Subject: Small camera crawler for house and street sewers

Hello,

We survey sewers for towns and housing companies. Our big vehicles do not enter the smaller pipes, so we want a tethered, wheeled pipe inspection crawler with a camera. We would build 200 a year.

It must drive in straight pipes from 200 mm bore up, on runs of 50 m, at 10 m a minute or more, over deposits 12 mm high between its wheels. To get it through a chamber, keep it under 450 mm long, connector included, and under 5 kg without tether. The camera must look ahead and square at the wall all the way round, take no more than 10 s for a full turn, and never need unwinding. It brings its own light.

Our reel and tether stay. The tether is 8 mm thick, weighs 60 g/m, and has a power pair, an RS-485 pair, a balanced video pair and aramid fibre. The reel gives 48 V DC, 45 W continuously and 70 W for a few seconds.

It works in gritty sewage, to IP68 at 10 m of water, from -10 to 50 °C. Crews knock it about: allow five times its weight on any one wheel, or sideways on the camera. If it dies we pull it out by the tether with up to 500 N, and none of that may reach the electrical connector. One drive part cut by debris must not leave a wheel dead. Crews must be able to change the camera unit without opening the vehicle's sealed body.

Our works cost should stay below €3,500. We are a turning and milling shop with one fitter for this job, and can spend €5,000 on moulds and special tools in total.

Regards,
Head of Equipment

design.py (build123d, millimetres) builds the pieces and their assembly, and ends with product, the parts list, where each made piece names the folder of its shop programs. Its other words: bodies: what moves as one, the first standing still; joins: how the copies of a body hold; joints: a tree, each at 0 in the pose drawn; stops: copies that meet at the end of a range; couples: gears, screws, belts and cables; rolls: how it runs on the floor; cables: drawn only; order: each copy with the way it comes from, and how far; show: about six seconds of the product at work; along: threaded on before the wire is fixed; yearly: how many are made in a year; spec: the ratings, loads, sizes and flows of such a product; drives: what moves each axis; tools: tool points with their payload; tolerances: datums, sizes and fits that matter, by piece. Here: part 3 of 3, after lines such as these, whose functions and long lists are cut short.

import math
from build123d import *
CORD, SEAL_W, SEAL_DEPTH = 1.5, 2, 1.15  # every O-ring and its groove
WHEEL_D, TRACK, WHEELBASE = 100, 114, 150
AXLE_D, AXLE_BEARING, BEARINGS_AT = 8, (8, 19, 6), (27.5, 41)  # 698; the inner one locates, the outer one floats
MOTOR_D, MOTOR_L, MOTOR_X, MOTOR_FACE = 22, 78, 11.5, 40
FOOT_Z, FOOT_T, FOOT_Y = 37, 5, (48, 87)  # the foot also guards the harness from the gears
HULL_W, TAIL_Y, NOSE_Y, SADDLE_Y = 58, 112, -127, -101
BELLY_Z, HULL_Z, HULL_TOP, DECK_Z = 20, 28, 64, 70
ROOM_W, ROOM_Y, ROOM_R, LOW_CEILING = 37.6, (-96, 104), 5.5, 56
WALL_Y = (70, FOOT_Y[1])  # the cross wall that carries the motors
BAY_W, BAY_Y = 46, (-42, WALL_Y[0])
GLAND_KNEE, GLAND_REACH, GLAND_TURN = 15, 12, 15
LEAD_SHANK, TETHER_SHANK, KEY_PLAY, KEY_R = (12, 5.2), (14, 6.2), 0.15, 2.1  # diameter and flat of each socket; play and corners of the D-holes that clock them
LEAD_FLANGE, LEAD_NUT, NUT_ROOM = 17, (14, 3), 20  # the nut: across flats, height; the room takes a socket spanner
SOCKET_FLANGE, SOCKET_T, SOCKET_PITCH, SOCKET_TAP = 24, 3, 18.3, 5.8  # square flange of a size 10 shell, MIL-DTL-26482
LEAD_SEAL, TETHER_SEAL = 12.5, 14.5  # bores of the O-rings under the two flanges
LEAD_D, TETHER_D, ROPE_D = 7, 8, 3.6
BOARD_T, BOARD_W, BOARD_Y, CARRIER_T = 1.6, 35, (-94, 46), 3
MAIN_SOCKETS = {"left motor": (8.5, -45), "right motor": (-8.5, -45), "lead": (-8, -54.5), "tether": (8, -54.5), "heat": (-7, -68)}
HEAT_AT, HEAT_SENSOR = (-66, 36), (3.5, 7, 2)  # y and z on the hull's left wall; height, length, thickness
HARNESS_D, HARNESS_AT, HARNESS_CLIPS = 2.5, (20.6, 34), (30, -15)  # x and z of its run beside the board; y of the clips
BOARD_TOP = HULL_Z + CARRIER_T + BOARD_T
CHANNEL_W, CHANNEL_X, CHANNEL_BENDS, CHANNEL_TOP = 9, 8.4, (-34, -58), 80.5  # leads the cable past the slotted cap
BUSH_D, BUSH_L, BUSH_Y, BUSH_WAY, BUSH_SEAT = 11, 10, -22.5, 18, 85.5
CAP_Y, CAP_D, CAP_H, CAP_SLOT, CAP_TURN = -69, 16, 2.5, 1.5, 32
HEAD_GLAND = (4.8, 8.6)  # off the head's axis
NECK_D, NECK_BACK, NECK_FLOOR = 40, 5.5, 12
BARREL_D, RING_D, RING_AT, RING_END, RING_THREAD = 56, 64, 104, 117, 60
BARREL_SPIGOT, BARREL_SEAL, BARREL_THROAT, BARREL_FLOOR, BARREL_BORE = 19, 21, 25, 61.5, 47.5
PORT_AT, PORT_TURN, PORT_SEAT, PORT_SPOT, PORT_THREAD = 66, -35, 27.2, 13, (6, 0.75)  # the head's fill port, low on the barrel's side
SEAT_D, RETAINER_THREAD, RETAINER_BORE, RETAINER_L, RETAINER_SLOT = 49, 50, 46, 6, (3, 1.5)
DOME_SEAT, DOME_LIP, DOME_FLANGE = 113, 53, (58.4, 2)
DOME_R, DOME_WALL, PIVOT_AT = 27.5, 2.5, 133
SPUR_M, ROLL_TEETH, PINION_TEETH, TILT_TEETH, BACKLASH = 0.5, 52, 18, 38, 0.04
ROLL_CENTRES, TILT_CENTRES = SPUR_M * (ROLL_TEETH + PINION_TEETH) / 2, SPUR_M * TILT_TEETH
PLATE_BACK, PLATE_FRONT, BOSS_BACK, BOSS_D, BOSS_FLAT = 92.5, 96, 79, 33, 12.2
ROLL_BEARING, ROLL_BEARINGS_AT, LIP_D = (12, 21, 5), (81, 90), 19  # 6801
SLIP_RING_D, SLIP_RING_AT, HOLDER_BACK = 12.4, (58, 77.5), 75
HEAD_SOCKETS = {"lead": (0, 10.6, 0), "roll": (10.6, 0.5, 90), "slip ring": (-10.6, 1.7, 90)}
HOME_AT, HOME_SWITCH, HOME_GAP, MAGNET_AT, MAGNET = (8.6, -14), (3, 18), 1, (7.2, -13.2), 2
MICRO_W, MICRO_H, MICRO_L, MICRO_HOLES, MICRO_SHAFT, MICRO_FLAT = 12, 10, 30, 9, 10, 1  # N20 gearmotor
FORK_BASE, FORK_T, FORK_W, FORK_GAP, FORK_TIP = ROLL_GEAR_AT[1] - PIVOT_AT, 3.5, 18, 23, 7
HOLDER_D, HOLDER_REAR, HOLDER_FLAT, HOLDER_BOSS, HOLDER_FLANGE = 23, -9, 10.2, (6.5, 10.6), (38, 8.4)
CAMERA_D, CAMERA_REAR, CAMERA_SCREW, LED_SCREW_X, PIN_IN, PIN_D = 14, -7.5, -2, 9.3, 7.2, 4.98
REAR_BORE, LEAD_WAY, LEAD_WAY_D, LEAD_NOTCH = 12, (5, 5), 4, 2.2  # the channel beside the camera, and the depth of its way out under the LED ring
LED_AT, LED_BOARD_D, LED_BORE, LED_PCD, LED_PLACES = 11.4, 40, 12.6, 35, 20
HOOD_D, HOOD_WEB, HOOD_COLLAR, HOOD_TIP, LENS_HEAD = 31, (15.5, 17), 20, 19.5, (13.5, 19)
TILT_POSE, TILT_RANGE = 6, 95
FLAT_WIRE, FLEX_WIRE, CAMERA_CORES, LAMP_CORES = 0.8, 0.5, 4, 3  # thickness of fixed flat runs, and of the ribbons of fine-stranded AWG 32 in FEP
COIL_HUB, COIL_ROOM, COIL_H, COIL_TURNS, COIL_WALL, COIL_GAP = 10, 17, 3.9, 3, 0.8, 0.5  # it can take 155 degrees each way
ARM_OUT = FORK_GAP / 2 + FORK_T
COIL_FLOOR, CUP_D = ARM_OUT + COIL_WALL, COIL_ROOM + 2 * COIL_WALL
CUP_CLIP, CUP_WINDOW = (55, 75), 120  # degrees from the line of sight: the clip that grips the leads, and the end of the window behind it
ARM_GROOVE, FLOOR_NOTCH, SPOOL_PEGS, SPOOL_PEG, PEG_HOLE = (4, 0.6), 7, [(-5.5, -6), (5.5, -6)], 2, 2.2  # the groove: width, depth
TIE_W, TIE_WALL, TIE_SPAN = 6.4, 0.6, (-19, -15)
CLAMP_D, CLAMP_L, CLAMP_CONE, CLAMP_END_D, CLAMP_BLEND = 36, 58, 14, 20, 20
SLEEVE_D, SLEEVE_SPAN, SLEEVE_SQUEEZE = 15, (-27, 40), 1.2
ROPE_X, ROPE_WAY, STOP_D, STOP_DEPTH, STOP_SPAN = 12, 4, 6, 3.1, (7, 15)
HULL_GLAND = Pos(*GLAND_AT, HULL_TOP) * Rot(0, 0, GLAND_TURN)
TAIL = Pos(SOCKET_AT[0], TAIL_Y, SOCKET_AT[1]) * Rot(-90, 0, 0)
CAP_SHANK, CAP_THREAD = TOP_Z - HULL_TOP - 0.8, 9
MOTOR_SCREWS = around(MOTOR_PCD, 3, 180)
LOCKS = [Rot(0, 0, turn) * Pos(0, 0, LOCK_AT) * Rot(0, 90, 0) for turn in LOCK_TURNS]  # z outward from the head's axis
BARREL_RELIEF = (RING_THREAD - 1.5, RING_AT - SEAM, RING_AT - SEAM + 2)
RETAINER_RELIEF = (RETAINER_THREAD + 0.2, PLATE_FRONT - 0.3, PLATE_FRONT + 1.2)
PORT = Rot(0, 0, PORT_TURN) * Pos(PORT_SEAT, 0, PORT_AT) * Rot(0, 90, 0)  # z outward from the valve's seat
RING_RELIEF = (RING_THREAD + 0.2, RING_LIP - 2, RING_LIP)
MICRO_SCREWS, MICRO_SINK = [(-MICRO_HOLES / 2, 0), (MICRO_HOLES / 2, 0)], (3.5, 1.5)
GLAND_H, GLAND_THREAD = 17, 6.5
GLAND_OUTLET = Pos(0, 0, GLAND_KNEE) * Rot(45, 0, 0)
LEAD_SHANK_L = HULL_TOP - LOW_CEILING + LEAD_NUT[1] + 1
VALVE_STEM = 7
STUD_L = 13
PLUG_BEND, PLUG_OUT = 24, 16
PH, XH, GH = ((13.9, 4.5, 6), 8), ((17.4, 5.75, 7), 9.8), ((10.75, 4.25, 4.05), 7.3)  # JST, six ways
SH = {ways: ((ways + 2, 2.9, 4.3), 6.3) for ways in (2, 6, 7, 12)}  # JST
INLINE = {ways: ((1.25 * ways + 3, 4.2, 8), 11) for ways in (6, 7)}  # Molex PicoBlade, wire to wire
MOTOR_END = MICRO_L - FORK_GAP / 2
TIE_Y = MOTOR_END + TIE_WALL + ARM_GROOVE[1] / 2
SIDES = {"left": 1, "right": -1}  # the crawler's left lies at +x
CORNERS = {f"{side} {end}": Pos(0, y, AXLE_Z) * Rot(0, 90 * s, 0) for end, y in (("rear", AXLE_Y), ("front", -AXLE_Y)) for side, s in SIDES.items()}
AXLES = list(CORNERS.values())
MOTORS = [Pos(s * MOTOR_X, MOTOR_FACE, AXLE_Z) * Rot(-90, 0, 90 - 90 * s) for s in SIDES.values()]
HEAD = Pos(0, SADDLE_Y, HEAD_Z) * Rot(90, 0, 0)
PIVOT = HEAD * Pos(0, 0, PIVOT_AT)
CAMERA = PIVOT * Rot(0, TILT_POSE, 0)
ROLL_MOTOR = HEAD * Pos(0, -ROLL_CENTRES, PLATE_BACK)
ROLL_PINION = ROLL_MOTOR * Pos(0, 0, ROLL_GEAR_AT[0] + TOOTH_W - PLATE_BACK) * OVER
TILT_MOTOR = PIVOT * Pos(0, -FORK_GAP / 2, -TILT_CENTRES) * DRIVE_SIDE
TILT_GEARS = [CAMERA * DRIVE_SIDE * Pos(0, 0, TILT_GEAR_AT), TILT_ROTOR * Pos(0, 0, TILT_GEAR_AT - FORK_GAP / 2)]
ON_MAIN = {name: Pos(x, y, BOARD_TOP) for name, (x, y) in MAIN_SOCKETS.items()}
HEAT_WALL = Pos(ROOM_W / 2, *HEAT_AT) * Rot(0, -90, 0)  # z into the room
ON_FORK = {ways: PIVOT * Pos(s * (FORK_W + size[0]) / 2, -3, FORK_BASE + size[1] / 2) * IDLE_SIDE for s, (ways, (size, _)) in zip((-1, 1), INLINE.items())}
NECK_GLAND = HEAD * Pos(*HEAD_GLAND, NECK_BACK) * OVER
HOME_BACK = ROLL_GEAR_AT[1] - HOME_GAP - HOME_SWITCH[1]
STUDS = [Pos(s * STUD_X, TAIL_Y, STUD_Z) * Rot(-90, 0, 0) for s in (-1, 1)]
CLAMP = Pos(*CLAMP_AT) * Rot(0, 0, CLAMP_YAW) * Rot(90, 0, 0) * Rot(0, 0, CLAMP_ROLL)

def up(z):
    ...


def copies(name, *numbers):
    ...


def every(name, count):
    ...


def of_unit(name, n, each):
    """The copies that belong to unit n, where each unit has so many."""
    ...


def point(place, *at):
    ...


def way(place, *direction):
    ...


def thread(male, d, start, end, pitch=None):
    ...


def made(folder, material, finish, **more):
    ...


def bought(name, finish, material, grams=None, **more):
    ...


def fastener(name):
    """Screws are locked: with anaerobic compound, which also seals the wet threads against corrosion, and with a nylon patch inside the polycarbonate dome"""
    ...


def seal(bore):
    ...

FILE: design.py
def run(body, place, *stations):
    """Points of a cable, each with its direction, in the coordinates of a place."""
    return [[body, point(place, *at), way(place, *heading)] for at, heading in stations]


def cable(d, finish, *runs):
    return {"d": d, "finish": finish, "through": [station for part in runs for station in part]}


def put(names, side, travel):
    return {"put": [names] if isinstance(names, str) else names, "from": list(side), "travel": travel}


def first(*names):
    return {"put": list(names)}


def stretched(*names):
    """An O-ring that is stretched over its spigot into the groove; "opened" is the nearest word"""
    return {"put": list(names), "in_place": "opened"}


def group(name, *steps):
    return {"group": name, "steps": list(steps)}


def journal(d, z, over):
    """A bearing seat from size to so much over. The bores of ISO 492 lie up to 0.008 under, so the inner rings sit tight."""
    return {"features": [{"at": [d / 2, 0, z], "size": [0, over]}]}


def back(direction):
    return [-v for v in direction]


ALU, STAINLESS, WET_STAINLESS, ACETAL = "aluminium 6061-T6", "stainless steel 303", "stainless steel 316", "acetal (POM)"
CLEAR_ANODISED, BLACK_ANODISED, YELLOW = "aluminium", "black anodised", "#f4c010 plastic"
ABOVE, BELOW, AHEAD, BEHIND = (0, 0, 1), (0, 0, -1), (0, -1, 0), (0, 1, 0)
WORLD = Location()
GEARMOTOR = "22 mm brushed DC gear motor 24 V 12 W, 6500 rpm geared 157:1, 1.3 N m, on an all-steel high-torque planetary head for 3 N m, with two flats on its shaft, magnetic encoder and EMI suppression capacitors"
MITRE = "module 1, 20 teeth, case-hardened"
CONNECTORS = {"Board": ("JST B6B-PH-K", "JST PHR-6", 2), "Supply": ("JST B6B-XH-A", "JST XHP-6", 3), "Feed": ("JST BM06B-GHS", "JST GHR-06V", 1), "Heat": ("JST BM02B-SRSS", "JST SHR-02V", 1),
              "Head": ("JST BM06B-SRSS", "JST SHR-06V", 1), "Roll": ("JST BM07B-SRSS", "JST SHR-07V", 1), "Slip ring": ("JST BM12B-SRSS", "JST SHR-12V", 1),
              "Tilt": ("Molex 51047-0600 inline", "Molex 51021-0600", 1), "Camera": ("Molex 51047-0700 inline", "Molex 51021-0700", 1)}  # socket, plug, amperes
MICRO_MOTOR = "N20 gear motor 12 V, geared 298:1, 0.1 N m, 40 rpm, with magnetic encoder and EMI suppression capacitor"
SLIP_RING = "capsule slip ring 12.4 mm, 12 ways, 2 A"

PIECES = {
    "Hull": made("hull", ALU, CLEAR_ANODISED),
    "Belly plate": made("belly_plate", WET_STAINLESS, "light grey paint"),
    "Deck": made("deck", ALU, CLEAR_ANODISED),
    "Camera mount": made("camera_mount", ALU, CLEAR_ANODISED),
    "Slotted cap": made("slotted_cap", WET_STAINLESS, "stainless steel", threads=[thread(True, 5, (0, 0, -CAP_SHANK), (0, 0, CAP_THREAD - CAP_SHANK))]),
    "Saddle cap": made("saddle_cap", ALU, CLEAR_ANODISED),
    "Motor bulkhead": made("motor_bulkhead", ALU, CLEAR_ANODISED),
    "Bearing carrier": made("bearing_carrier", ALU, CLEAR_ANODISED),
    "Stub axle": made("stub_axle", "stainless steel 420", "stainless steel"),
    "Axle spacer": made("axle_spacer", STAINLESS, "stainless steel"),
    "Board carrier": made("board_carrier", ACETAL, "white plastic"),
    "Main board": made("main_board", "FR4", "green plastic"),
    "Pulley": made("pulley", ALU, CLEAR_ANODISED),
    "Wheel": made("wheel", ALU, CLEAR_ANODISED),
    "Tyre": made("tyre", "rubber NBR", "black rubber"),
    "Neck": made("neck", ALU, BLACK_ANODISED),
    "Camera flange": made("camera_flange", ALU, CLEAR_ANODISED),
    "Barrel": made("barrel", ALU, CLEAR_ANODISED, threads=[thread(True, RING_THREAD, (0, 0, DOME_SEAT - SEAL_DEPTH), (0, 0, BARREL_RELIEF[2]), 1),
                                                           thread(False, RETAINER_THREAD, (0, 0, DOME_SEAT), (0, 0, RETAINER_RELIEF[2]), 0.75)]),
    "Dome ring": made("dome_ring", ALU, CLEAR_ANODISED, threads=[thread(False, RING_THREAD, (0, 0, RING_AT), (0, 0, RING_RELIEF[1]), 1)]),
    "Retaining ring": made("retaining_ring", ALU, BLACK_ANODISED, threads=[thread(True, RETAINER_THREAD, (0, 0, 0), (0, 0, RETAINER_L), 0.75)]),
    "Roll housing": made("roll_housing", ALU, BLACK_ANODISED),
    "Bearing spacer": made("bearing_spacer", ALU, "aluminium"),
    "Roll gear": made("roll_gear", "aluminium 7075-T6", BLACK_ANODISED),
    "Roll pinion": made("roll_pinion", "brass C360", "brass"),
    "Slip ring holder": made("slip_ring_holder", ACETAL, "black plastic"),
    "Head board": made("head_board", "FR4", "green plastic"),
    "Camera fork": made("camera_fork", ALU, BLACK_ANODISED),
    "Tilt gear": made("tilt_gear", "aluminium 7075-T6", BLACK_ANODISED),
    "Tilt shaft": made("tilt_shaft", STAINLESS, "stainless steel"),
    "Idle pivot": made("idle_pivot", STAINLESS, "stainless steel"),
    "Camera holder": made("camera_holder", ALU, BLACK_ANODISED),
    "LED ring": made("led_ring", "FR4", "black plastic"),
    "Lens hood": made("lens_hood", ALU, BLACK_ANODISED),
    "Clamp half": made("clamp_half", ALU, CLEAR_ANODISED),
    "Tether sleeve": made("tether_sleeve", "silicone", "#e03a22 rubber"),
    "Lead bush": made("lead_bush", "silicone", "black rubber"),
    "Axle collar": made("axle_collar", STAINLESS, "stainless steel"),
    "Pinion spacer": made("pinion_spacer", STAINLESS, "stainless steel"),
    "Spindle spacer": made("spindle_spacer", STAINLESS, "stainless steel"),
    "Axle cap": made("axle_cap", ACETAL, "black plastic"),
    "Coil spool": made("coil_spool", "PA12", "black plastic"),
    "Coil cup": made("coil_cup", "PA12", "black plastic"),
    "Gearmotor": bought(GEARMOTOR, "steel", "steel", 150, threads=[thread(False, 2, (x, y, 0), (x, y, -5)) for x, y in MOTOR_SCREWS]),
    "Gearmotor shaft": bought(GEARMOTOR, "steel", "steel", 6),
    "Mitre gear": bought(f"mitre gear, {MITRE}, 6 mm bore with flat", "blackened steel", "case-hardening steel 16MnCr5"),
    "Mitre pinion": bought(f"mitre gear with a 10 m5 ground shank, {MITRE}, 6.2 mm bore with two flats", "blackened steel", "case-hardening steel 16MnCr5"),
    "Head motor": bought(MICRO_MOTOR, "blackened steel", "steel", 11, threads=[thread(False, 1.6, (x, y, 0), (x, y, -3)) for x, y in MICRO_SCREWS]),
    "Head motor shaft": bought(MICRO_MOTOR, "steel", "steel", 1),
    "Slip ring": bought(SLIP_RING, "black plastic", "PC", 6),
    "Slip ring rotor": bought(SLIP_RING, "black plastic", "PC", 2),
    "Camera module": bought("bullet camera module 14 mm, 1080p analogue video, 12 V 1 W, for -30 to 85 C, flat rear lead, M12 lens mount", "black plastic", "aluminium", 6,
                            threads=[thread(False, 12, (0, 0, LED_AT - 0.4), (0, 0, 2), 0.5)]),
    "Lens": bought("wide-angle lens 2.5 mm, M12 x 0.5", "black plastic", "aluminium", 5, threads=[thread(True, 12, (0, 0, 5), (0, 0, LENS_HEAD[0]), 0.5)]),
    "Dome": bought("flanged clear dome 55 mm, hard-coated polycarbonate", "clear", "PC"),
    "Inner belt": bought("endless round belt 7 x 380, elastic polyurethane", "black rubber", "TPU"),
    "Outer belt": bought("endless round belt 7 x 460, elastic polyurethane", "black rubber", "TPU"),
    "Belly seal": bought("O-ring 155 x 1.5 NBR", "black rubber", "rubber NBR"),
    "Carrier seal": seal(19.5), "Neck seal": seal(29.5), "Dome seal": seal(DOME_LIP), "Holder O-ring": seal(12),
    "Lead socket seal": seal(LEAD_SEAL), "Tether socket seal": seal(TETHER_SEAL),
    "Shaft seal": bought("pressure shaft seal 12 x 20 x 5 NBR for 5 bar, with dust lip and stainless spring", "black rubber", "rubber NBR"),  # grease fills the room between the two
    "Carrier circlip": bought("internal snap ring SB 19, 1 thick, without lugs", "blackened steel", "spring steel", flexible=True),
    "Spindle circlip": bought("external snap ring SW 12, 1 thick, without lugs", "blackened steel", "spring steel", flexible=True),
    **{f"{use} bearing {ring} ring": {"bought": f"BEARING {size}"} for use, size in (("Axle", 698), ("Roll", 6801)) for ring in ("inner", "outer")},
    **{f"Tilt bearing {ring} ring": bought("flanged ball bearing MF105ZZ 5 x 10 x 4", "steel", "bearing steel 100Cr6") for ring in ("inner", "outer")},
    **{f"Pinion bearing {ring} ring": bought("ball bearing 6700ZZ 10 x 15 x 4", "steel", "bearing steel 100Cr6") for ring in ("inner", "outer")},
    "Cable gland": bought("cable gland M12 x 1.5 with O-ring, IP68, for 5 to 7 mm cable", "stainless steel", WET_STAINLESS, 16,
                          threads=[thread(True, 12, (0, 0, 0), (0, 0, -GLAND_THREAD), 1.5)]),
    "Lead socket": bought("keyed bulkhead connector M12 x 1 for a D-hole, with O-ring groove, 6 poles, IP68 also unplugged, 30 V 2 A", "stainless steel", WET_STAINLESS, 12,
                          threads=[thread(True, LEAD_SHANK[0], (0, 0, 0), (0, 0, -LEAD_SHANK_L), 1), thread(True, 12, (0, 0, SOCKET_T), (0, 0, 9), 1)]),
    "Lead socket nut": bought("panel nut M12 x 1, 14 across flats, stainless", "stainless steel", WET_STAINLESS, threads=[thread(False, LEAD_SHANK[0], (0, 0, 0), (0, 0, -LEAD_NUT[1]), 1)]),
    "Lead plug": bought("keyed 45 degree plug with coupling nut and cable gland, 6 poles, IP68, 30 V 2 A", "black plastic", "PA6", 6, threads=[thread(False, 12, (0, 0, 3.5), (0, 0, 9), 1)]),
    "Fill valve": bought("fill valve M5 with O-ring and cap, stainless", "stainless steel", WET_STAINLESS, threads=[thread(True, 5, (0, 0, 0), (0, 0, -6))]),
    "Head fill valve": bought("flush fill valve M6 x 0.75 with O-ring and sealing screw, for a screw-in charging adapter, stainless", "stainless steel", WET_STAINLESS,
                              threads=[thread(True, PORT_THREAD[0], (0, 0, 0), (0, 0, -VALVE_STEM), PORT_THREAD[1])]),
    "Rope stud": bought("swage stud M5 for 3 mm rope, stainless", "stainless steel", WET_STAINLESS, threads=[thread(True, 5, (0, 0, 0), (0, 0, -7))]),
    "Rope stop": bought("swage stop for 3 mm rope, stainless", "stainless steel", WET_STAINLESS),
    "Tether socket": bought("keyed square-flange bulkhead connector with O-ring groove, 6 poles, IP68, 60 V 5 A", "stainless steel", WET_STAINLESS, 24,
                            threads=[thread(True, 14, (0, 0, SOCKET_T), (0, 0, 11), 1)]),
    "Tether plug": bought("keyed angle plug with coupling nut, 6 poles, IP68, 60 V 5 A", "stainless steel", WET_STAINLESS, 34, threads=[thread(False, 14, (0, 0, 3.5), (0, 0, 11), 1)]),
    **{f"{use} socket": bought(f"{socket} socket, {amperes} A", "white plastic", "PA6") for use, (socket, _, amperes) in CONNECTORS.items()},
    **{f"{use} plug": bought(f"{plug} keyed plug, {amperes} A", "white plastic", "PA6") for use, (_, plug, amperes) in CONNECTORS.items()},
    "Home switch": bought("Hall switch in a 3 mm barrel, 3.3 V, open drain, with lead", "stainless steel", STAINLESS, 0.6),
    "Home magnet": {"bought": f"MAGNET {MAGNET}x{MAGNET}"},
    "Hood foam": bought("self-adhesive foam ring 20 x 26 x 3.5", "black rubber", "foam"),
    "Wire grommet": bought("sleeve grommet for a 5 mm hole", "black rubber", "silicone"),
    "Wire clip": bought("self-adhesive clip for flat wire", "black plastic", "PA6"),
    "Harness clip": bought("self-adhesive cable clip for 2.5 mm", "black plastic", "PA6"),
    "Head desiccant": bought("self-adhesive molecular sieve sachet 1 g", "white plastic", "card", 1),
    "Desiccant": bought("self-adhesive silica gel sachet 3 g", "white plastic", "card", 3),
    "Heat sensor": bought("flat thermistor 10 kilohm in an aluminium case, with lead", "aluminium", "aluminium"),
    "Warning sign": bought("self-adhesive hot-surface sign ISO 7010-W017, 25 mm, laminated", YELLOW, "PC"),
    **{name: fastener(size) for name, size in {
        "Belly screw": "ISO4762 M3x10", "Board screw": "ISO7380 M3x8", "Bulkhead screw": "ISO7380 M4x12", "Motor screw": "ISO4762 M2x25", "Lock screw": "ISO4026 M4x10",
        "Gear washer": "ISO7089 M3", "Gear screw": "ISO7380 M3x6", "Carrier screw": "ISO10642 M3x8", "Hub screw": "ISO10642 M3x6", "Wheel screw": "ISO4762 M4x12",
        "Deck pin": "ISO4762 M3x8", "Deck screw": "ISO10642 M3x12", "Mount screw": "ISO4762 M4x10", "Bush set screw": "ISO4026 M4x5", "Saddle screw": "ISO4762 M5x30",
        "Pinch screw": "ISO4762 M5x16", "Head board screw": "ISO4762 M2.5x10", "Head motor screw": "ISO7045 M1.6x4", "Fork screw": "ISO10642 M2x8",
        "Gear set screw": "ISO4026 M2x3", "Shaft set screw": "ISO4026 M2x4", "Camera set screw": "ISO4026 M3x4", "LED ring screw": "ISO7045 M2x5", "Clamp screw": "ISO4762 M4x12",
        "Tether socket screw": "ISO4762 M3x8", "Dowel": "ISO2338 3x8", "Bulkhead dowel": "ISO2338 3x8", "Neck dowel": "ISO2338 2.5x8", "Clocking pin": "ISO2338 4x40", "Stop pin": "ISO2338 2.5x6"}.items()},
}


def inner_end(n):
    return f"Mitre gear-{n}" if n <= 2 else f"Axle collar-{n - 2}"


def wheel_body(n):
    """What turns with axle n; 1 and 2 are the rear axles."""
    turning = [f"{name}-{n}" for name in ("Stub axle", "Axle spacer", "Gear washer", "Gear screw", "Pulley", "Wheel", "Tyre")]
    return [*turning, inner_end(n), *of_unit("Axle bearing inner ring", n, 2), *of_unit("Hub screw", n, 4), *of_unit("Wheel screw", n, 3)]

BODIES = {
    "frame": ["Hull-1"],
    **{f"{corner} wheel": wheel_body(n) for n, corner in enumerate(CORNERS, 1)},
    **{f"{side} pinion": [f"Gearmotor shaft-{n}", f"Mitre pinion-{n}", f"Pinion spacer-{n}", *of_unit("Pinion bearing inner ring", n, 2)] for n, side in enumerate(SIDES, 1)},
    "fork": ["Roll gear-1", "Spindle circlip-1", "Slip ring rotor-1", "Camera fork-1", "Head motor-2", *copies("Head motor screw", 3, 4), *every("Roll bearing inner ring", 2),
             *every("Fork screw", 4), *every("Tilt bearing outer ring", 2), "Wire grommet-1", "Wire clip-1", "Coil spool-1", "Spindle spacer-1", "Home magnet-1", *every("Stop pin", 2),
             "Tilt socket-1", "Tilt plug-1", "Camera socket-1", "Camera plug-1"],
    "roll pinion": ["Head motor shaft-1", "Roll pinion-1", "Gear set screw-1"],
    "camera": ["Camera holder-1", "Tilt shaft-1", "Shaft set screw-1", "Idle pivot-1", "Coil cup-1", "Tilt gear-1", "Gear set screw-2", "Camera module-1", "Camera set screw-1", "Lens-1", "LED ring-1", "Lens hood-1",
               "Hood foam-1", *every("LED ring screw", 2), *every("Tilt bearing inner ring", 2)],
    "tilt pinion": ["Head motor shaft-2", "Tilt gear-2", "Gear set screw-3"],
}

MAIN_ENDS, HEAD_ENDS, FORK_ENDS = [{end: [f"{use} {end}-{n}" for use, n in uses] for end in ("socket", "plug")} for uses in (
    [("Board", 1), ("Board", 2), ("Supply", 1), ("Feed", 1), ("Heat", 1)], [("Head", 1), ("Roll", 1), ("Slip ring", 1)], [("Tilt", 1), ("Camera", 1)])]

JOINS = [
    *[[d, "Belly plate-1", "press"] for d in every("Dowel", 2)], *[[d, "Hull-1", "press"] for d in ("Neck dowel-1", *every("Bulkhead dowel", 2))],
    *[[stuck, "Hull-1", "glue"] for stuck in ("Desiccant-1", "Heat sensor-1", *every("Harness clip", 4))], ["Warning sign-1", "Deck-1", "glue"], ["Head desiccant-1", "Neck-1", "glue"],
    *[[f"Pinion bearing inner ring-{k}", f"Mitre pinion-{(k + 1) // 2}", "press"] for k in range(1, 5)],
    *[[ring, "Motor bulkhead-1", "glue"] for ring in every("Pinion bearing outer ring", 4)],  # a retaining compound that a puller can part
    *[[f"Axle bearing inner ring-{k}", f"Stub axle-{(k + 1) // 2}", "press"] for k in range(1, 9)],
    *[[f"Shaft seal-{k}", f"Bearing carrier-{(k + 1) // 2}", "press"] for k in range(1, 9)],
    *[[f"Tyre-{n}", f"Wheel-{n}", "overmould"] for n in range(1, 5)],
    *[[socket, "Main board-1", "solder"] for socket in MAIN_ENDS["socket"]], *[[socket, "Head board-1", "solder"] for socket in HEAD_ENDS["socket"]],
    *[[socket, "Camera fork-1", "glue"] for socket in FORK_ENDS["socket"]],
    *[[plug, socket, "press"] for ends in (MAIN_ENDS, HEAD_ENDS, FORK_ENDS) for socket, plug in zip(*ends.values())],  # friction locks that unplug by hand
    ["Neck-1", "Saddle cap-1", "clamp"], ["Neck-1", "Camera flange-1", "clamp"],
    ["Clocking pin-1", "Roll housing-1", "press"], ["Home switch-1", "Roll housing-1", "glue"], ["Home magnet-1", "Camera fork-1", "glue"],
    *[[pin, "Camera fork-1", "press"] for pin in every("Stop pin", 2)],
    ["Holder O-ring-1", "Slip ring holder-1", "press"], ["Slip ring-1", "Holder O-ring-1", "press"],  # held only by the O-ring's squeeze
    ["Slip ring rotor-1", "Roll gear-1", "glue"],
    *[[ring, "Roll gear-1", "press"] for ring in every("Roll bearing inner ring", 2)],
    *[[ring, "Camera fork-1", "glue"] for ring in every("Tilt bearing outer ring", 2)],
    ["Wire grommet-1", "Camera fork-1", "press"], ["Wire clip-1", "Head motor-2", "glue"], ["Coil spool-1", "Camera fork-1", "glue"],
    ["Idle pivot-1", "Camera holder-1", "glue"], ["Coil cup-1", "Idle pivot-1", "glue"], ["Lens hood-1", "Lens-1", "glue"], ["Hood foam-1", "Lens hood-1", "glue"],
    ["Lens-1", "Camera module-1", "glue"],  # a dab of locking lacquer, once it is focused
    ["Tether sleeve-1", "Clamp half-1", "clamp"],
]


def hinge(name, on, place, axis, moves=None, **more):
    return {"name": name, "type": "hinge", "on": on, "moves": moves or name, "at": point(place, 0, 0, 0), "axis": list(axis), **more}


JOINTS = [
    *[hinge(f"{corner} wheel", "frame", place * up(TRACK / 2), (1, 0, 0)) for corner, place in CORNERS.items()],
    *[hinge(f"{side} pinion", "frame", place, BEHIND) for side, place in zip(SIDES, MOTORS)],
    hinge("camera roll", "frame", HEAD * up(PLATE_BACK), AHEAD, "fork"),
    hinge("roll pinion", "frame", ROLL_MOTOR, AHEAD),
    hinge("camera tilt", "fork", PIVOT, ABOVE, "camera", range=[-TILT_RANGE - TILT_POSE, TILT_RANGE - TILT_POSE]),
    hinge("tilt pinion", "fork", TILT_MOTOR, ABOVE),
]

COUPLES = [
    *[{"follows": f"{side} pinion", "drive": f"{side} rear wheel", "ratio": s, "between": [f"Mitre pinion-{n}", f"Mitre gear-{n}"]} for n, (side, s) in enumerate(SIDES.items(), 1)],
    *[{"follows": f"{side} front wheel", "drive": f"{side} rear wheel", "between": copies("Pulley", n + 2, n), "belt": f"{belt} belt-{n}"} for n, side in enumerate(SIDES, 1) for belt in ("Outer", "Inner")],
    {"follows": "roll pinion", "drive": "camera roll", "ratio": -ROLL_TEETH / PINION_TEETH, "between": ["Roll pinion-1", "Roll gear-1"]},
    {"follows": "tilt pinion", "drive": "camera tilt", "ratio": -1, "between": ["Tilt gear-2", "Tilt gear-1"]},
]

DRIVES = [
    *[{"joint": f"{side} rear wheel", "by": [f"Gearmotor-{n}", f"Gearmotor shaft-{n}"], "rated": 1.2, "peak": 2.4, "speed": 246} for n, side in enumerate(SIDES, 1)],
    {"joint": "camera roll", "by": ["Head motor-1", "Head motor shaft-1"], "rated": 0.2, "peak": 0.4, "speed": 40},
    {"joint": "camera tilt", "by": ["Head motor-2", "Head motor shaft-2"], "rated": 0.05, "peak": 0.12, "speed": 40},
]

# Supply rails and signals
#   48 V, 1 A (1.4 A at peak), fused 2 A: surface unit, tether, tether plug and socket, main board. The latching stop button on the surface unit cuts it, and with it every drive.
#   24 V, 3 A: step-down converter on the main board. Feeds two DRV8871 bridges; one six-core cable to each gearmotor (0.65 A rated, 1 A limit) also carries its encoder.
#   12 V, 1 A: converter on the main board, lead socket and plug, camera lead, head board. Feeds two DRV8870 bridges (roll motor by its own cable, tilt motor through the
#     slip ring, each limited to 0.15 A, each cable with its encoder), the camera (0.1 A) and the LED ring (0.12 A, switched by a MOSFET), both through the slip ring.
#   3.3 V, 0.06 A: a step-down converter on each board, for controller, RS-485 transceiver, encoders, home switch, inclinometer, video driver and pressure sensors.
#   RS-485 runs from the head through lead, main board and tether. The video has its own return up to the main board, and leaves it on a balanced pair.
#   After power-up the roll homes on the Hall switch, which shares the roll motor's plug, and the tilt on a stop pin. There are no brakes: the bridges short the windings.
#   Camera (four cores) and lamp (three) cross the tilt joint in a clock spring, bent to ten times their thickness or more and not twisted, and share one plug on the fork.
#   A thermistor on the LED ring (third lamp wire) dims the lamp from 70 C. Camera and ring lie on the holder with thermal paste.
#   A thermistor on the hull's side wall, with its own plug on the main board, slows the wheel motors to hold the hull at 70 C.
#   Hull and head are each filled with dry nitrogen to 0.5 bar, and each has a sensor that reports a loss of pressure.
FORWARD, REARWARD = (0, 0, 1), (0, 0, -1)  # along the z of a head or clamp piece
HEAD_PLUG_TOP = HOLDER_BACK - BOARD_T - SH[6][1]
BUSH_Z, WIRE_Z = DECK_Z + BUSH_D / 2 - 0.25, FORK_BASE + FORK_T + 1.1
# The loop is longer than the ropes need, so that they tighten first and the plug takes no pull
TETHER_LOOP = [((72, 240, 19), (0, -1, -0.1)), ((70, 196, 4.5), (0, -1, 0)), ((71, 157, 4.5), (0, -1, 0)), ((69, 138.5, 12), (-0.2, -0.7, 0.7)), ((63, 131, 29.5), (-0.48, 0, 1)),
               ((53.5, 131.5, 40.5), (-0.83, 0.1, 0.56)), ((39, 134, 45), (-1, 0.15, 0))]
ROPE_ARCS = {-1: [((-9, 165, 57), (0.38, 1, 0)), ((9, 210, 52), (0.47, 1, -0.17)), ((33, 255, 42), (0.58, 1, -0.33))],
             1: [((24, 169, 57), (0.15, 1, 0)), ((34, 210, 53), (0.35, 1, -0.17)), ((52, 245, 43), (0.65, 1, -0.45)), ((71, 268, 30), (0.7, 1, -0.65)), ((77.5, 287, 15), (0, 1, -0.7))]}


def spare_turn(place, radius, start, sweep, rise):
    """A turn of spare wire, so that the piece it hangs on can be drawn off and unplugged."""
    turns, hand = [math.radians(start + sweep * k / 4) for k in range(5)], math.copysign(1, sweep)
    return run("frame", place, *[((radius * math.cos(a), radius * math.sin(a), rise * k / 4), (-hand * math.sin(a), hand * math.cos(a), rise / (math.radians(abs(sweep)) * radius))) for k, a in enumerate(turns)])


def through_hull(s, socket, kind, high):
    """Under the bulkhead's foot, through the clips beside the board, and across to its plug in a loop that lets the belly plate come down."""
    (x, y), (side, z), low = MAIN_SOCKETS[socket], HARNESS_AT, HULL_Z + 2
    return run("frame", WORLD, ((s * 13, FOOT_Y[1] - 1, low), AHEAD), ((s * 14, WALL_Y[0], low), AHEAD), ((s * side, FOOT_Y[0] + 2, low), AHEAD),
               *[((s * side, clip + end, z), AHEAD) for clip in HARNESS_CLIPS for end in (4, -4)], ((s * 16.8, BAY_Y[0], 40), (0, -1, 0.7)), ((s * 11, -72, high), AHEAD),
               ((s * 1.5, -83, high), (-s, 0, 0)), ((x, y - 17, high), BEHIND), ((x, y, BOARD_TOP + kind[1]), BELOW))


def motor_lead(side, s, motor):
    """Folded, so that the belly plate can come down."""
    return run("frame", motor, ((0, 0, -MOTOR_L), REARWARD)) + run("frame", WORLD, ((s * 3.5, -54, 53), AHEAD), ((s * 3.5, -62, 53), AHEAD), ((s * 3.5, -66, 49), BELOW),
                                                                 ((s * 3.5, -62, 45), BEHIND), ((s * 4.5, -51, 45), (s * 0.3, 1, 0)), ((*MAIN_SOCKETS[f"{side} motor"], BOARD_TOP + PH[1]), BELOW))


def out_of_spindle(s, ways):
    """From the slip ring's rotor through the spindle and behind the tilt motor to a socket on the fork's side."""
    return run("fork", PIVOT, ((s * 0.5, 0, SLIP_RING_AT[1] + 5 - PIVOT_AT), FORWARD), ((s * 0.5, 0, WIRE_Z - 2.6), FORWARD), ((s * 3.2, -1, WIRE_Z), (s, -0.5, 0)),
               ((s * 11, -7.5, WIRE_Z - 1), (s, -0.2, -0.3))) + run("fork", ON_FORK[ways], ((0, 0, 0), FORWARD))


def round_pivot(radius, degrees, y):
    """A point of a lead that runs round the tilt axis, so many degrees from the line of sight."""
    a = math.radians(degrees)
    return (radius * math.sin(a), y, radius * math.cos(a)), (math.cos(a), 0, -math.sin(a))


def over_tilt(y, x):
    """Through the cup's clip, inward in a loose coil at height y, and at x under the spool and over the tilt motor to the plug."""
    steps, outer, inner = 6 * COIL_TURNS, (COIL_ROOM - FLEX_WIRE) / 2, (COIL_HUB + FLEX_WIRE) / 2
    coil = [round_pivot(outer + (inner - outer) * k / steps, CUP_WINDOW + 60 * k, y) for k in range(steps + 1)]
    low = ARM_OUT - ARM_GROOVE[1] / 2
    return (run("camera", CAMERA, *[round_pivot((CUP_D + FLEX_WIRE) / 2, a, y) for a in CUP_CLIP], *coil[:steps // 2])
            + run("fork", PIVOT, *coil[steps // 2 + 1:], ((x + 0.8, COIL_FLOOR + 0.3, -COIL_HUB / 2), (-0.7, -0.5, -0.1)), ((x, low, -FLOOR_NOTCH - 0.5), REARWARD), ((x, low, -10), REARWARD),
                  ((x, 17, -12.2), (0, 1, 0)), *[((x, TIE_Y, z), REARWARD) for z in TIE_SPAN[::-1]], ((8, TIE_Y - 1 + x, -26), (1, -0.3, -0.3)))
            + run("fork", ON_FORK[7], ((2 * x, 0, INLINE[7][1]), REARWARD)))


CAMERA_LANE = COIL_FLOOR + (COIL_H - LAMP_CORES * FLEX_WIRE) / 2, -LAMP_CORES * FLEX_WIRE / 2
LAMP_LANE = COIL_FLOOR + (COIL_H + CAMERA_CORES * FLEX_WIRE) / 2, CAMERA_CORES * FLEX_WIRE / 2
IN_CHANNEL = [v + 0.6 for v in LEAD_WAY]
CABLES = [
    cable(TETHER_D, YELLOW, run("frame", WORLD, ((41, 560, TETHER_D / 2), (0.05, -1, 0)), ((46, 470, TETHER_D / 2), (0.05, -1, 0)), ((49, 410, 10), (0.06, -1, 0.2))),
          run("frame", CLAMP, ((0, 0, -CLAMP_L / 2), FORWARD), ((0, 0, SLEEVE_SPAN[1]), FORWARD)),
          run("frame", WORLD, *TETHER_LOOP), run("frame", TAIL, ((PLUG_OUT, 0, PLUG_BEND), (-1, 0, 0)))),
    *[cable(ROPE_D, "#aab6b4 plastic", run("frame", stud, ((0, 0, STUD_L), FORWARD)), run("frame", WORLD, *ROPE_ARCS[s]),
            run("frame", CLAMP, ((s * ROPE_X, 0, CLAMP_L / 2), REARWARD), ((s * ROPE_X, 0, STOP_SPAN[0]), REARWARD))) for s, stud in zip((-1, 1), STUDS)],
    cable(LEAD_D, YELLOW, run("frame", HULL_GLAND * GLAND_OUTLET, ((0, 0, GLAND_REACH), FORWARD)),
          run("frame", WORLD, ((3.5, 64, 93), (0.22, -1, 0)), ((5.5, 32, 88), (-0.03, -1, -0.27)), ((0, BUSH_Y + BUSH_L / 2 + 2, BUSH_Z), AHEAD), ((0, BUSH_Y - BUSH_L / 2 - 2, BUSH_Z), AHEAD),
              ((CHANNEL_X, CAP_Y + 3, DECK_Z + 4), AHEAD)), run("frame", NECK_GLAND, ((0, 0, GLAND_H), REARWARD), ((0, 0, -GLAND_THREAD), REARWARD))),
    cable(HARNESS_D, "black plastic", run("frame", TAIL, ((0, 0, ROOM_Y[1] - TAIL_Y), REARWARD)), run("frame", WORLD, ((-6.5, 95, 36), (-1, 0, -0.9))), through_hull(-1, "tether", XH, 53)),
    cable(HARNESS_D, "grey plastic", run("frame", HULL_GLAND, ((0, 0, -LEAD_SHANK_L), REARWARD)), run("frame", WORLD, ((3, 94.5, 41.5), (1, 0.1, -0.75)), ((11, 93, 33.5), (0.5, -0.5, -0.8))),
          through_hull(1, "lead", GH, 49.5)),
    *[cable(1, "red plastic", motor_lead(side, s, motor)) for (side, s), motor in zip(SIDES.items(), MOTORS)],
    # The heat sensor's lead, in a loop that lets the belly plate come down
    cable(1, "blue plastic", run("frame", HEAT_WALL, ((0, -HEAT_SENSOR[1] / 2, HEAT_SENSOR[2] / 2), AHEAD)),
          run("frame", WORLD, ((5, -91, 39), (-1, 0, 0.2)), ((-7, -79, 44), BEHIND)), run("frame", ON_MAIN["heat"], ((0, 0, SH[2][1]), REARWARD))),
    cable(2, "grey plastic", run("frame", HEAD, ((*HEAD_GLAND, NECK_FLOOR), FORWARD)), spare_turn(HEAD * up(24), 9.5, 120, 280, 10), spare_turn(HEAD * up(36.5), 9.5, 110, 280, 10),
          run("frame", HEAD, *[((*HEAD_SOCKETS["lead"][:2], z), FORWARD) for z in (BARREL_FLOOR, HEAD_PLUG_TOP)])),
    cable(FLAT_WIRE, "red plastic", run("frame", HEAD, ((MICRO_W / 2, -ROLL_CENTRES, HEAD_PLUG_TOP - 3.8), (1, 0, 0)), ((12, -10, HEAD_PLUG_TOP - 3.8), (0, 1, 0)),
                                        ((HEAD_SOCKETS["roll"][0], 2, HEAD_PLUG_TOP), FORWARD))),
    cable(1, "blue plastic", run("frame", HEAD, ((*HOME_AT, HOME_BACK), REARWARD), ((7, -15, HOLDER_BACK + 1), REARWARD), ((7, -15, HOLDER_BACK - 4), REARWARD),
                                 ((9.5, -7, HEAD_PLUG_TOP - 3.3), (0.3, 1, 0)), ((HEAD_SOCKETS["roll"][0], -2.5, HEAD_PLUG_TOP), FORWARD))),
    *[cable(FLAT_WIRE, "black plastic", run("frame", HEAD, ((-2, y / 2, SLIP_RING_AT[0]), REARWARD), ((-6, 0.8 * y, SLIP_RING_AT[0] - 4.3), (-1, 0, 0)), ((-10, y, SLIP_RING_AT[0]), FORWARD),
                                            ((HEAD_SOCKETS["slip ring"][0], y, HEAD_PLUG_TOP), FORWARD))) for y in (-1.5, 4.5)],
    *[cable(FLAT_WIRE, "black plastic", out_of_spindle(s, ways)) for s, ways in zip((-1, 1), INLINE)],
    cable(FLAT_WIRE, "black plastic", run("fork", ON_FORK[6], ((0, 0, INLINE[6][1]), FORWARD)),
          run("fork", PIVOT, ((-12, 16, -22), (0.7, 0.5, 0.7)), ((-MICRO_W / 2, MOTOR_END - 1.5, -TILT_CENTRES), (1, 0, 0)))),
    cable(FLEX_WIRE, "black plastic", run("camera", CAMERA, ((0, 0, CAMERA_REAR), REARWARD), ((2.8, 2.8, HOLDER_REAR - 1.5), (1, 1, 0)), ((*IN_CHANNEL, CAMERA_REAR), FORWARD),
                                          ((*IN_CHANNEL, LED_AT - 3), FORWARD), ((IN_CHANNEL[0], IN_CHANNEL[1] + 2.2, LED_AT - 0.8), (0, 1, 0)),
                                          ((IN_CHANNEL[0], FORK_GAP / 2 + 1, LED_AT - 0.8), (0, 1, 0))), over_tilt(*CAMERA_LANE)),
    cable(FLEX_WIRE, "#1fa060 plastic", run("camera", CAMERA, ((0, LED_PCD / 2, LED_AT), REARWARD), ((2, LED_PCD / 2 + 0.4, 9.4), (1, 0.25, -0.25))), over_tilt(*LAMP_LANE)),
]


def rings(use, n):
    return [f"{use} bearing {ring} ring-{n}" for ring in ("inner", "outer")]


def pinion_steps(n):
    return [group(f"pinion {n}", first(f"Mitre pinion-{n}"), put(rings("Pinion", 2 * n), AHEAD, 25), put(f"Pinion spacer-{n}", AHEAD, 20), put(rings("Pinion", 2 * n - 1), AHEAD, 10)),
            put(f"@pinion {n}", BEHIND, 50)]


def axle_steps(n):
    """The axle goes in last, through the seals; the inner rings are backed through the carrier's throat."""
    out = way(AXLES[n - 1], 0, 0, 1)
    return [group(f"cartridge {n}", first(f"Bearing carrier-{n}"), put(rings("Axle", 2 * n - 1), out, 35), put(f"Carrier circlip-{n}", out, 30), put(f"Axle spacer-{n}", out, 30),
                  put(rings("Axle", 2 * n), out, 20), *[put(seal, out, 15) for seal in of_unit("Shaft seal", n, 2)], put(f"Stub axle-{n}", out, 45),
                  put(inner_end(n), back(out), 20), put(f"Gear washer-{n}", back(out), 10), put(f"Gear screw-{n}", back(out), 15), stretched(f"Carrier seal-{n}")),
            put(f"@cartridge {n}", out, 30), put(of_unit("Carrier screw", n, 2), out, 45)]


def pulley_steps(n):
    out = way(AXLES[n - 1], 0, 0, 1)
    return [put(f"Pulley-{n}", out, 45), put(of_unit("Hub screw", n, 4), out, 15)]


def wheel_steps(n):
    out = way(AXLES[n - 1], 0, 0, 1)
    return [group(f"wheel {n}", first(f"Wheel-{n}"), {"put": [f"Tyre-{n}"], "in_place": "poured"}), put(f"@wheel {n}", out, 25), put(of_unit("Wheel screw", n, 3), out, 30)]


LOOK, SIDEWAYS = way(CAMERA, 0, 0, 1), way(CAMERA, 1, 0, 0)
ORDER = [
    first("Hull-1"), put("Neck dowel-1", AHEAD, 12), put("Lead socket seal-1", ABOVE, 10), put("Lead socket-1", ABOVE, 20), put("Lead socket nut-1", BELOW, 35), put("Fill valve-1", ABOVE, 15),
    put(every("Rope stud", 2), BEHIND, 15), put("Tether socket seal-1", BEHIND, 10), put("Tether socket-1", BEHIND, 15), put(every("Tether socket screw", 4), BEHIND, 15),
    # The hull lies on its back until it is closed, so that mesh, harness and seal are in plain view
    put(every("Bulkhead dowel", 2), BELOW, 20), put("Desiccant-1", BELOW, 40), put("Heat sensor-1", BELOW, 15),
    group("motor unit", first("Motor bulkhead-1"), *[put([f"Gearmotor-{n}", f"Gearmotor shaft-{n}"], AHEAD, 25) for n in (1, 2)], *[put(of_unit("Motor screw", n, 3), BEHIND, 55) for n in (1, 2)],
          *pinion_steps(1), *pinion_steps(2)),
    put("@motor unit", BELOW, 40), put(every("Bulkhead screw", 2), BELOW, 20), put(every("Harness clip", 4), BELOW, 15),
    *[put(f"Axle cap-{n}", (s, 0, 0), 20) for n, s in enumerate(SIDES.values(), 1)], *[step for n in range(1, 5) for step in axle_steps(n)],
    put("Belly seal-1", BELOW, 5),
    group("main board", first("Main board-1"), put(MAIN_ENDS["socket"], ABOVE, 10)),
    group("board tray", first("Belly plate-1"), put(every("Dowel", 2), ABOVE, 10), put("Board carrier-1", ABOVE, 10), put("@main board", ABOVE, 10), put(every("Board screw", 6), ABOVE, 15),
          put(MAIN_ENDS["plug"], ABOVE, 15)),
    put("@board tray", BELOW, 25), put(every("Belly screw", 8), BELOW, 15),
    {"put": ["Deck-1"], "path": [[0, -25, 0], [0, 0, 25]]}, put("Deck pin-1", (-1, 0, 0), 15), put("Deck pin-2", (1, 0, 0), 15), put(every("Deck screw", 2), ABOVE, 15), put("Warning sign-1", ABOVE, 10),
    *[step for n in range(1, 5) for step in pulley_steps(n)],
    {"put": every("Inner belt", 2), "in_place": "wound"}, {"put": every("Outer belt", 2), "in_place": "wound"},
    *[step for n in range(1, 5) for step in wheel_steps(n)],
    group("camera", first("Camera holder-1"), put("Camera module-1", LOOK, 25), put("Camera set screw-1", SIDEWAYS, 12), put("LED ring-1", LOOK, 10), put(every("LED ring screw", 2), LOOK, 10),
          group("lens", first("Lens-1"), put("Lens hood-1", LOOK, 15), put("Hood foam-1", LOOK, 10)), put("@lens", LOOK, 15)),
    group("head board", first("Head board-1"), put(HEAD_ENDS["socket"], BEHIND, 10)),
    group("gimbal", first("Roll housing-1"), put(rings("Roll", 2), BEHIND, 20), put(["Bearing spacer-1", "Spindle spacer-1"], BEHIND, 20), put(rings("Roll", 1), BEHIND, 15), put("Roll gear-1", AHEAD, 25),
          put("Clocking pin-1", BEHIND, 10), put("Home switch-1", BEHIND, 25),
          put("Spindle circlip-1", BEHIND, 10), put(["Head motor-1", "Head motor shaft-1"], BEHIND, 30), put(copies("Head motor screw", 1, 2), AHEAD, 15), put("Roll pinion-1", AHEAD, 15),
          put("Gear set screw-1", way(ROLL_PINION, 1, 0, 0), 25),
          group("slip ring", first("Slip ring holder-1"), put("Holder O-ring-1", BEHIND, 5), put(["Slip ring-1", "Slip ring rotor-1"], BEHIND, 20)), put("@slip ring", BEHIND, 30),
          put("@head board", BEHIND, 25), put(every("Head board screw", 2), BEHIND, 25),
          # The lead's plug goes on here, on the bench: its cores are long enough to come out through the barrel, and coil up in the throat as the gimbal goes in
          put(HEAD_ENDS["plug"], BEHIND, 15),
          group("fork", first("Camera fork-1"), put("Home magnet-1", BEHIND, 5), put(every("Stop pin", 2), BELOW, 10), put("Tilt socket-1", (-1, 0, 0), 5), put("Camera socket-1", (1, 0, 0), 5)),
          put("@fork", AHEAD, 10), {"put": every("Fork screw", 4), "path": [[0, -9, 0], [0, 0, 2], [0, -30, 0]]}, put("Wire grommet-1", AHEAD, 40),
          put(rings("Tilt", 1), ABOVE, 8), put(rings("Tilt", 2), BELOW, 8),
          put(["Head motor-2", "Head motor shaft-2"], ABOVE, 45), put(copies("Head motor screw", 3, 4), BELOW, 15),
          # Both leads hang ahead of the fork's tip, so nothing lies between holder and arms as the camera slides in
          put("@camera", AHEAD, 25), put("Tilt shaft-1", BELOW, 15), put("Shaft set screw-1", SIDEWAYS, 15), put("Idle pivot-1", ABOVE, 15), put("Tilt gear-1", BELOW, 15), put("Tilt gear-2", BELOW, 15),
          *[put(f"Gear set screw-{n}", way(p, 1, 0, 0), 15) for n, p in enumerate(TILT_GEARS, 2)],
          # The leads are slipped into the spool from its edge and wound on; the cup goes over them with the camera looking ahead
          put("Coil spool-1", ABOVE, 12), put("Coil cup-1", ABOVE, 10), put("Wire clip-1", ABOVE, 10), put(FORK_ENDS["plug"], ABOVE, 10)),
    group("head", first("Barrel-1"), stretched("Neck seal-1"), put("Camera flange-1", BEHIND, 45),
          group("neck", first("Neck-1"), put("Cable gland-1", BEHIND, 10), put("Head desiccant-1", AHEAD, 50)), put("@neck", BEHIND, 45),
          *[put(f"Lock screw-{n}", way(HEAD * lock, 0, 0, 1), 15) for n, lock in enumerate(LOCKS, 1)], put("Pinch screw-1", ABOVE, 35),
          put("@gimbal", AHEAD, 60), put("Retaining ring-1", AHEAD, 65), put("Dome seal-1", AHEAD, 50), put("Dome-1", AHEAD, 50), put("Dome ring-1", AHEAD, 60),
          put("Head fill valve-1", way(HEAD * PORT, 0, 0, 1), 15)),
    {"put": ["@head"], "path": [[0, -5, 0], [0, 0, 60]]}, put("Saddle cap-1", ABOVE, 30), put(every("Saddle screw", 2), ABOVE, 45),
    put("Lead bush-1", ABOVE, 10), put("Camera mount-1", ABOVE, 30), put(every("Mount screw", 2), ABOVE, 25), put("Slotted cap-1", ABOVE, 30), put("Bush set screw-1", ABOVE, 12),
    put("Lead plug-1", ABOVE, 15), put("Tether plug-1", BEHIND, 15),
    group("tether clamp", first("Clamp half-2"), put("Tether sleeve-1", way(CLAMP, 0, 1, 0), 15), put(every("Rope stop", 2), way(CLAMP, 0, 1, 0), 15), put("Clamp half-1", way(CLAMP, 0, 1, 0), 20),
          put(copies("Clamp screw", 1, 2), way(CLAMP, 0, 1, 0), 30), put(copies("Clamp screw", 3, 4), way(CLAMP, 0, -1, 0), 30)),
    put("@tether clamp", ABOVE, 40),
]

product = {
    "name": "Tethered pipe inspection crawler robot",
    "yearly": 200,
    "pieces": PIECES,
    "bodies": BODIES,
    "joins": JOINS,
    "joints": JOINTS,
    "stops": [{"joint": "camera tilt", "at": s * TILT_RANGE - TILT_POSE, "between": ["Camera holder-1", f"Stop pin-{n}"]} for n, s in enumerate((-1, 1), 1)],
    "couples": COUPLES,
    "drives": DRIVES,
    "rolls": {"along": list(AHEAD), "wheels": [[f"{corner} wheel", f"Tyre-{n}"] for n, corner in enumerate(CORNERS, 1)]},
    "tools": [{"on": "Lens-1", "at": point(CAMERA, 0, 0, LENS_HEAD[1] - 0.5), "payload_kg": 0}],
    "tolerances": {"Stub axle": journal(AXLE_D, BEARINGS_AT[1], 0.007), "Roll gear": journal(ROLL_BEARING[0], ROLL_BEARINGS_AT[1], 0.012)},
    "cables": CABLES,
    "order": ORDER,
    "show": [{"move": {"roll": 200}, "seconds": 1.5}, {"light": True, "seconds": 0.3}, {"move": {"camera tilt": 70}, "seconds": 1}, {"move": {"camera roll": 360}, "seconds": 2},
             {"move": {"camera tilt": -70}, "seconds": 1}, {"move": {"camera tilt": 0, "roll": 0}, "seconds": 1.5}],
    "spec": {"grams": 4500, "volts": 48, "watts": 45, "ip": 68, "depth_m": 10, "use": "outdoor, wet", "celsius": [-10, 50],
             "loads": [{"on": stud, "newtons": 250, "way": list(BEHIND)} for stud in every("Rope stud", 2)]},
}
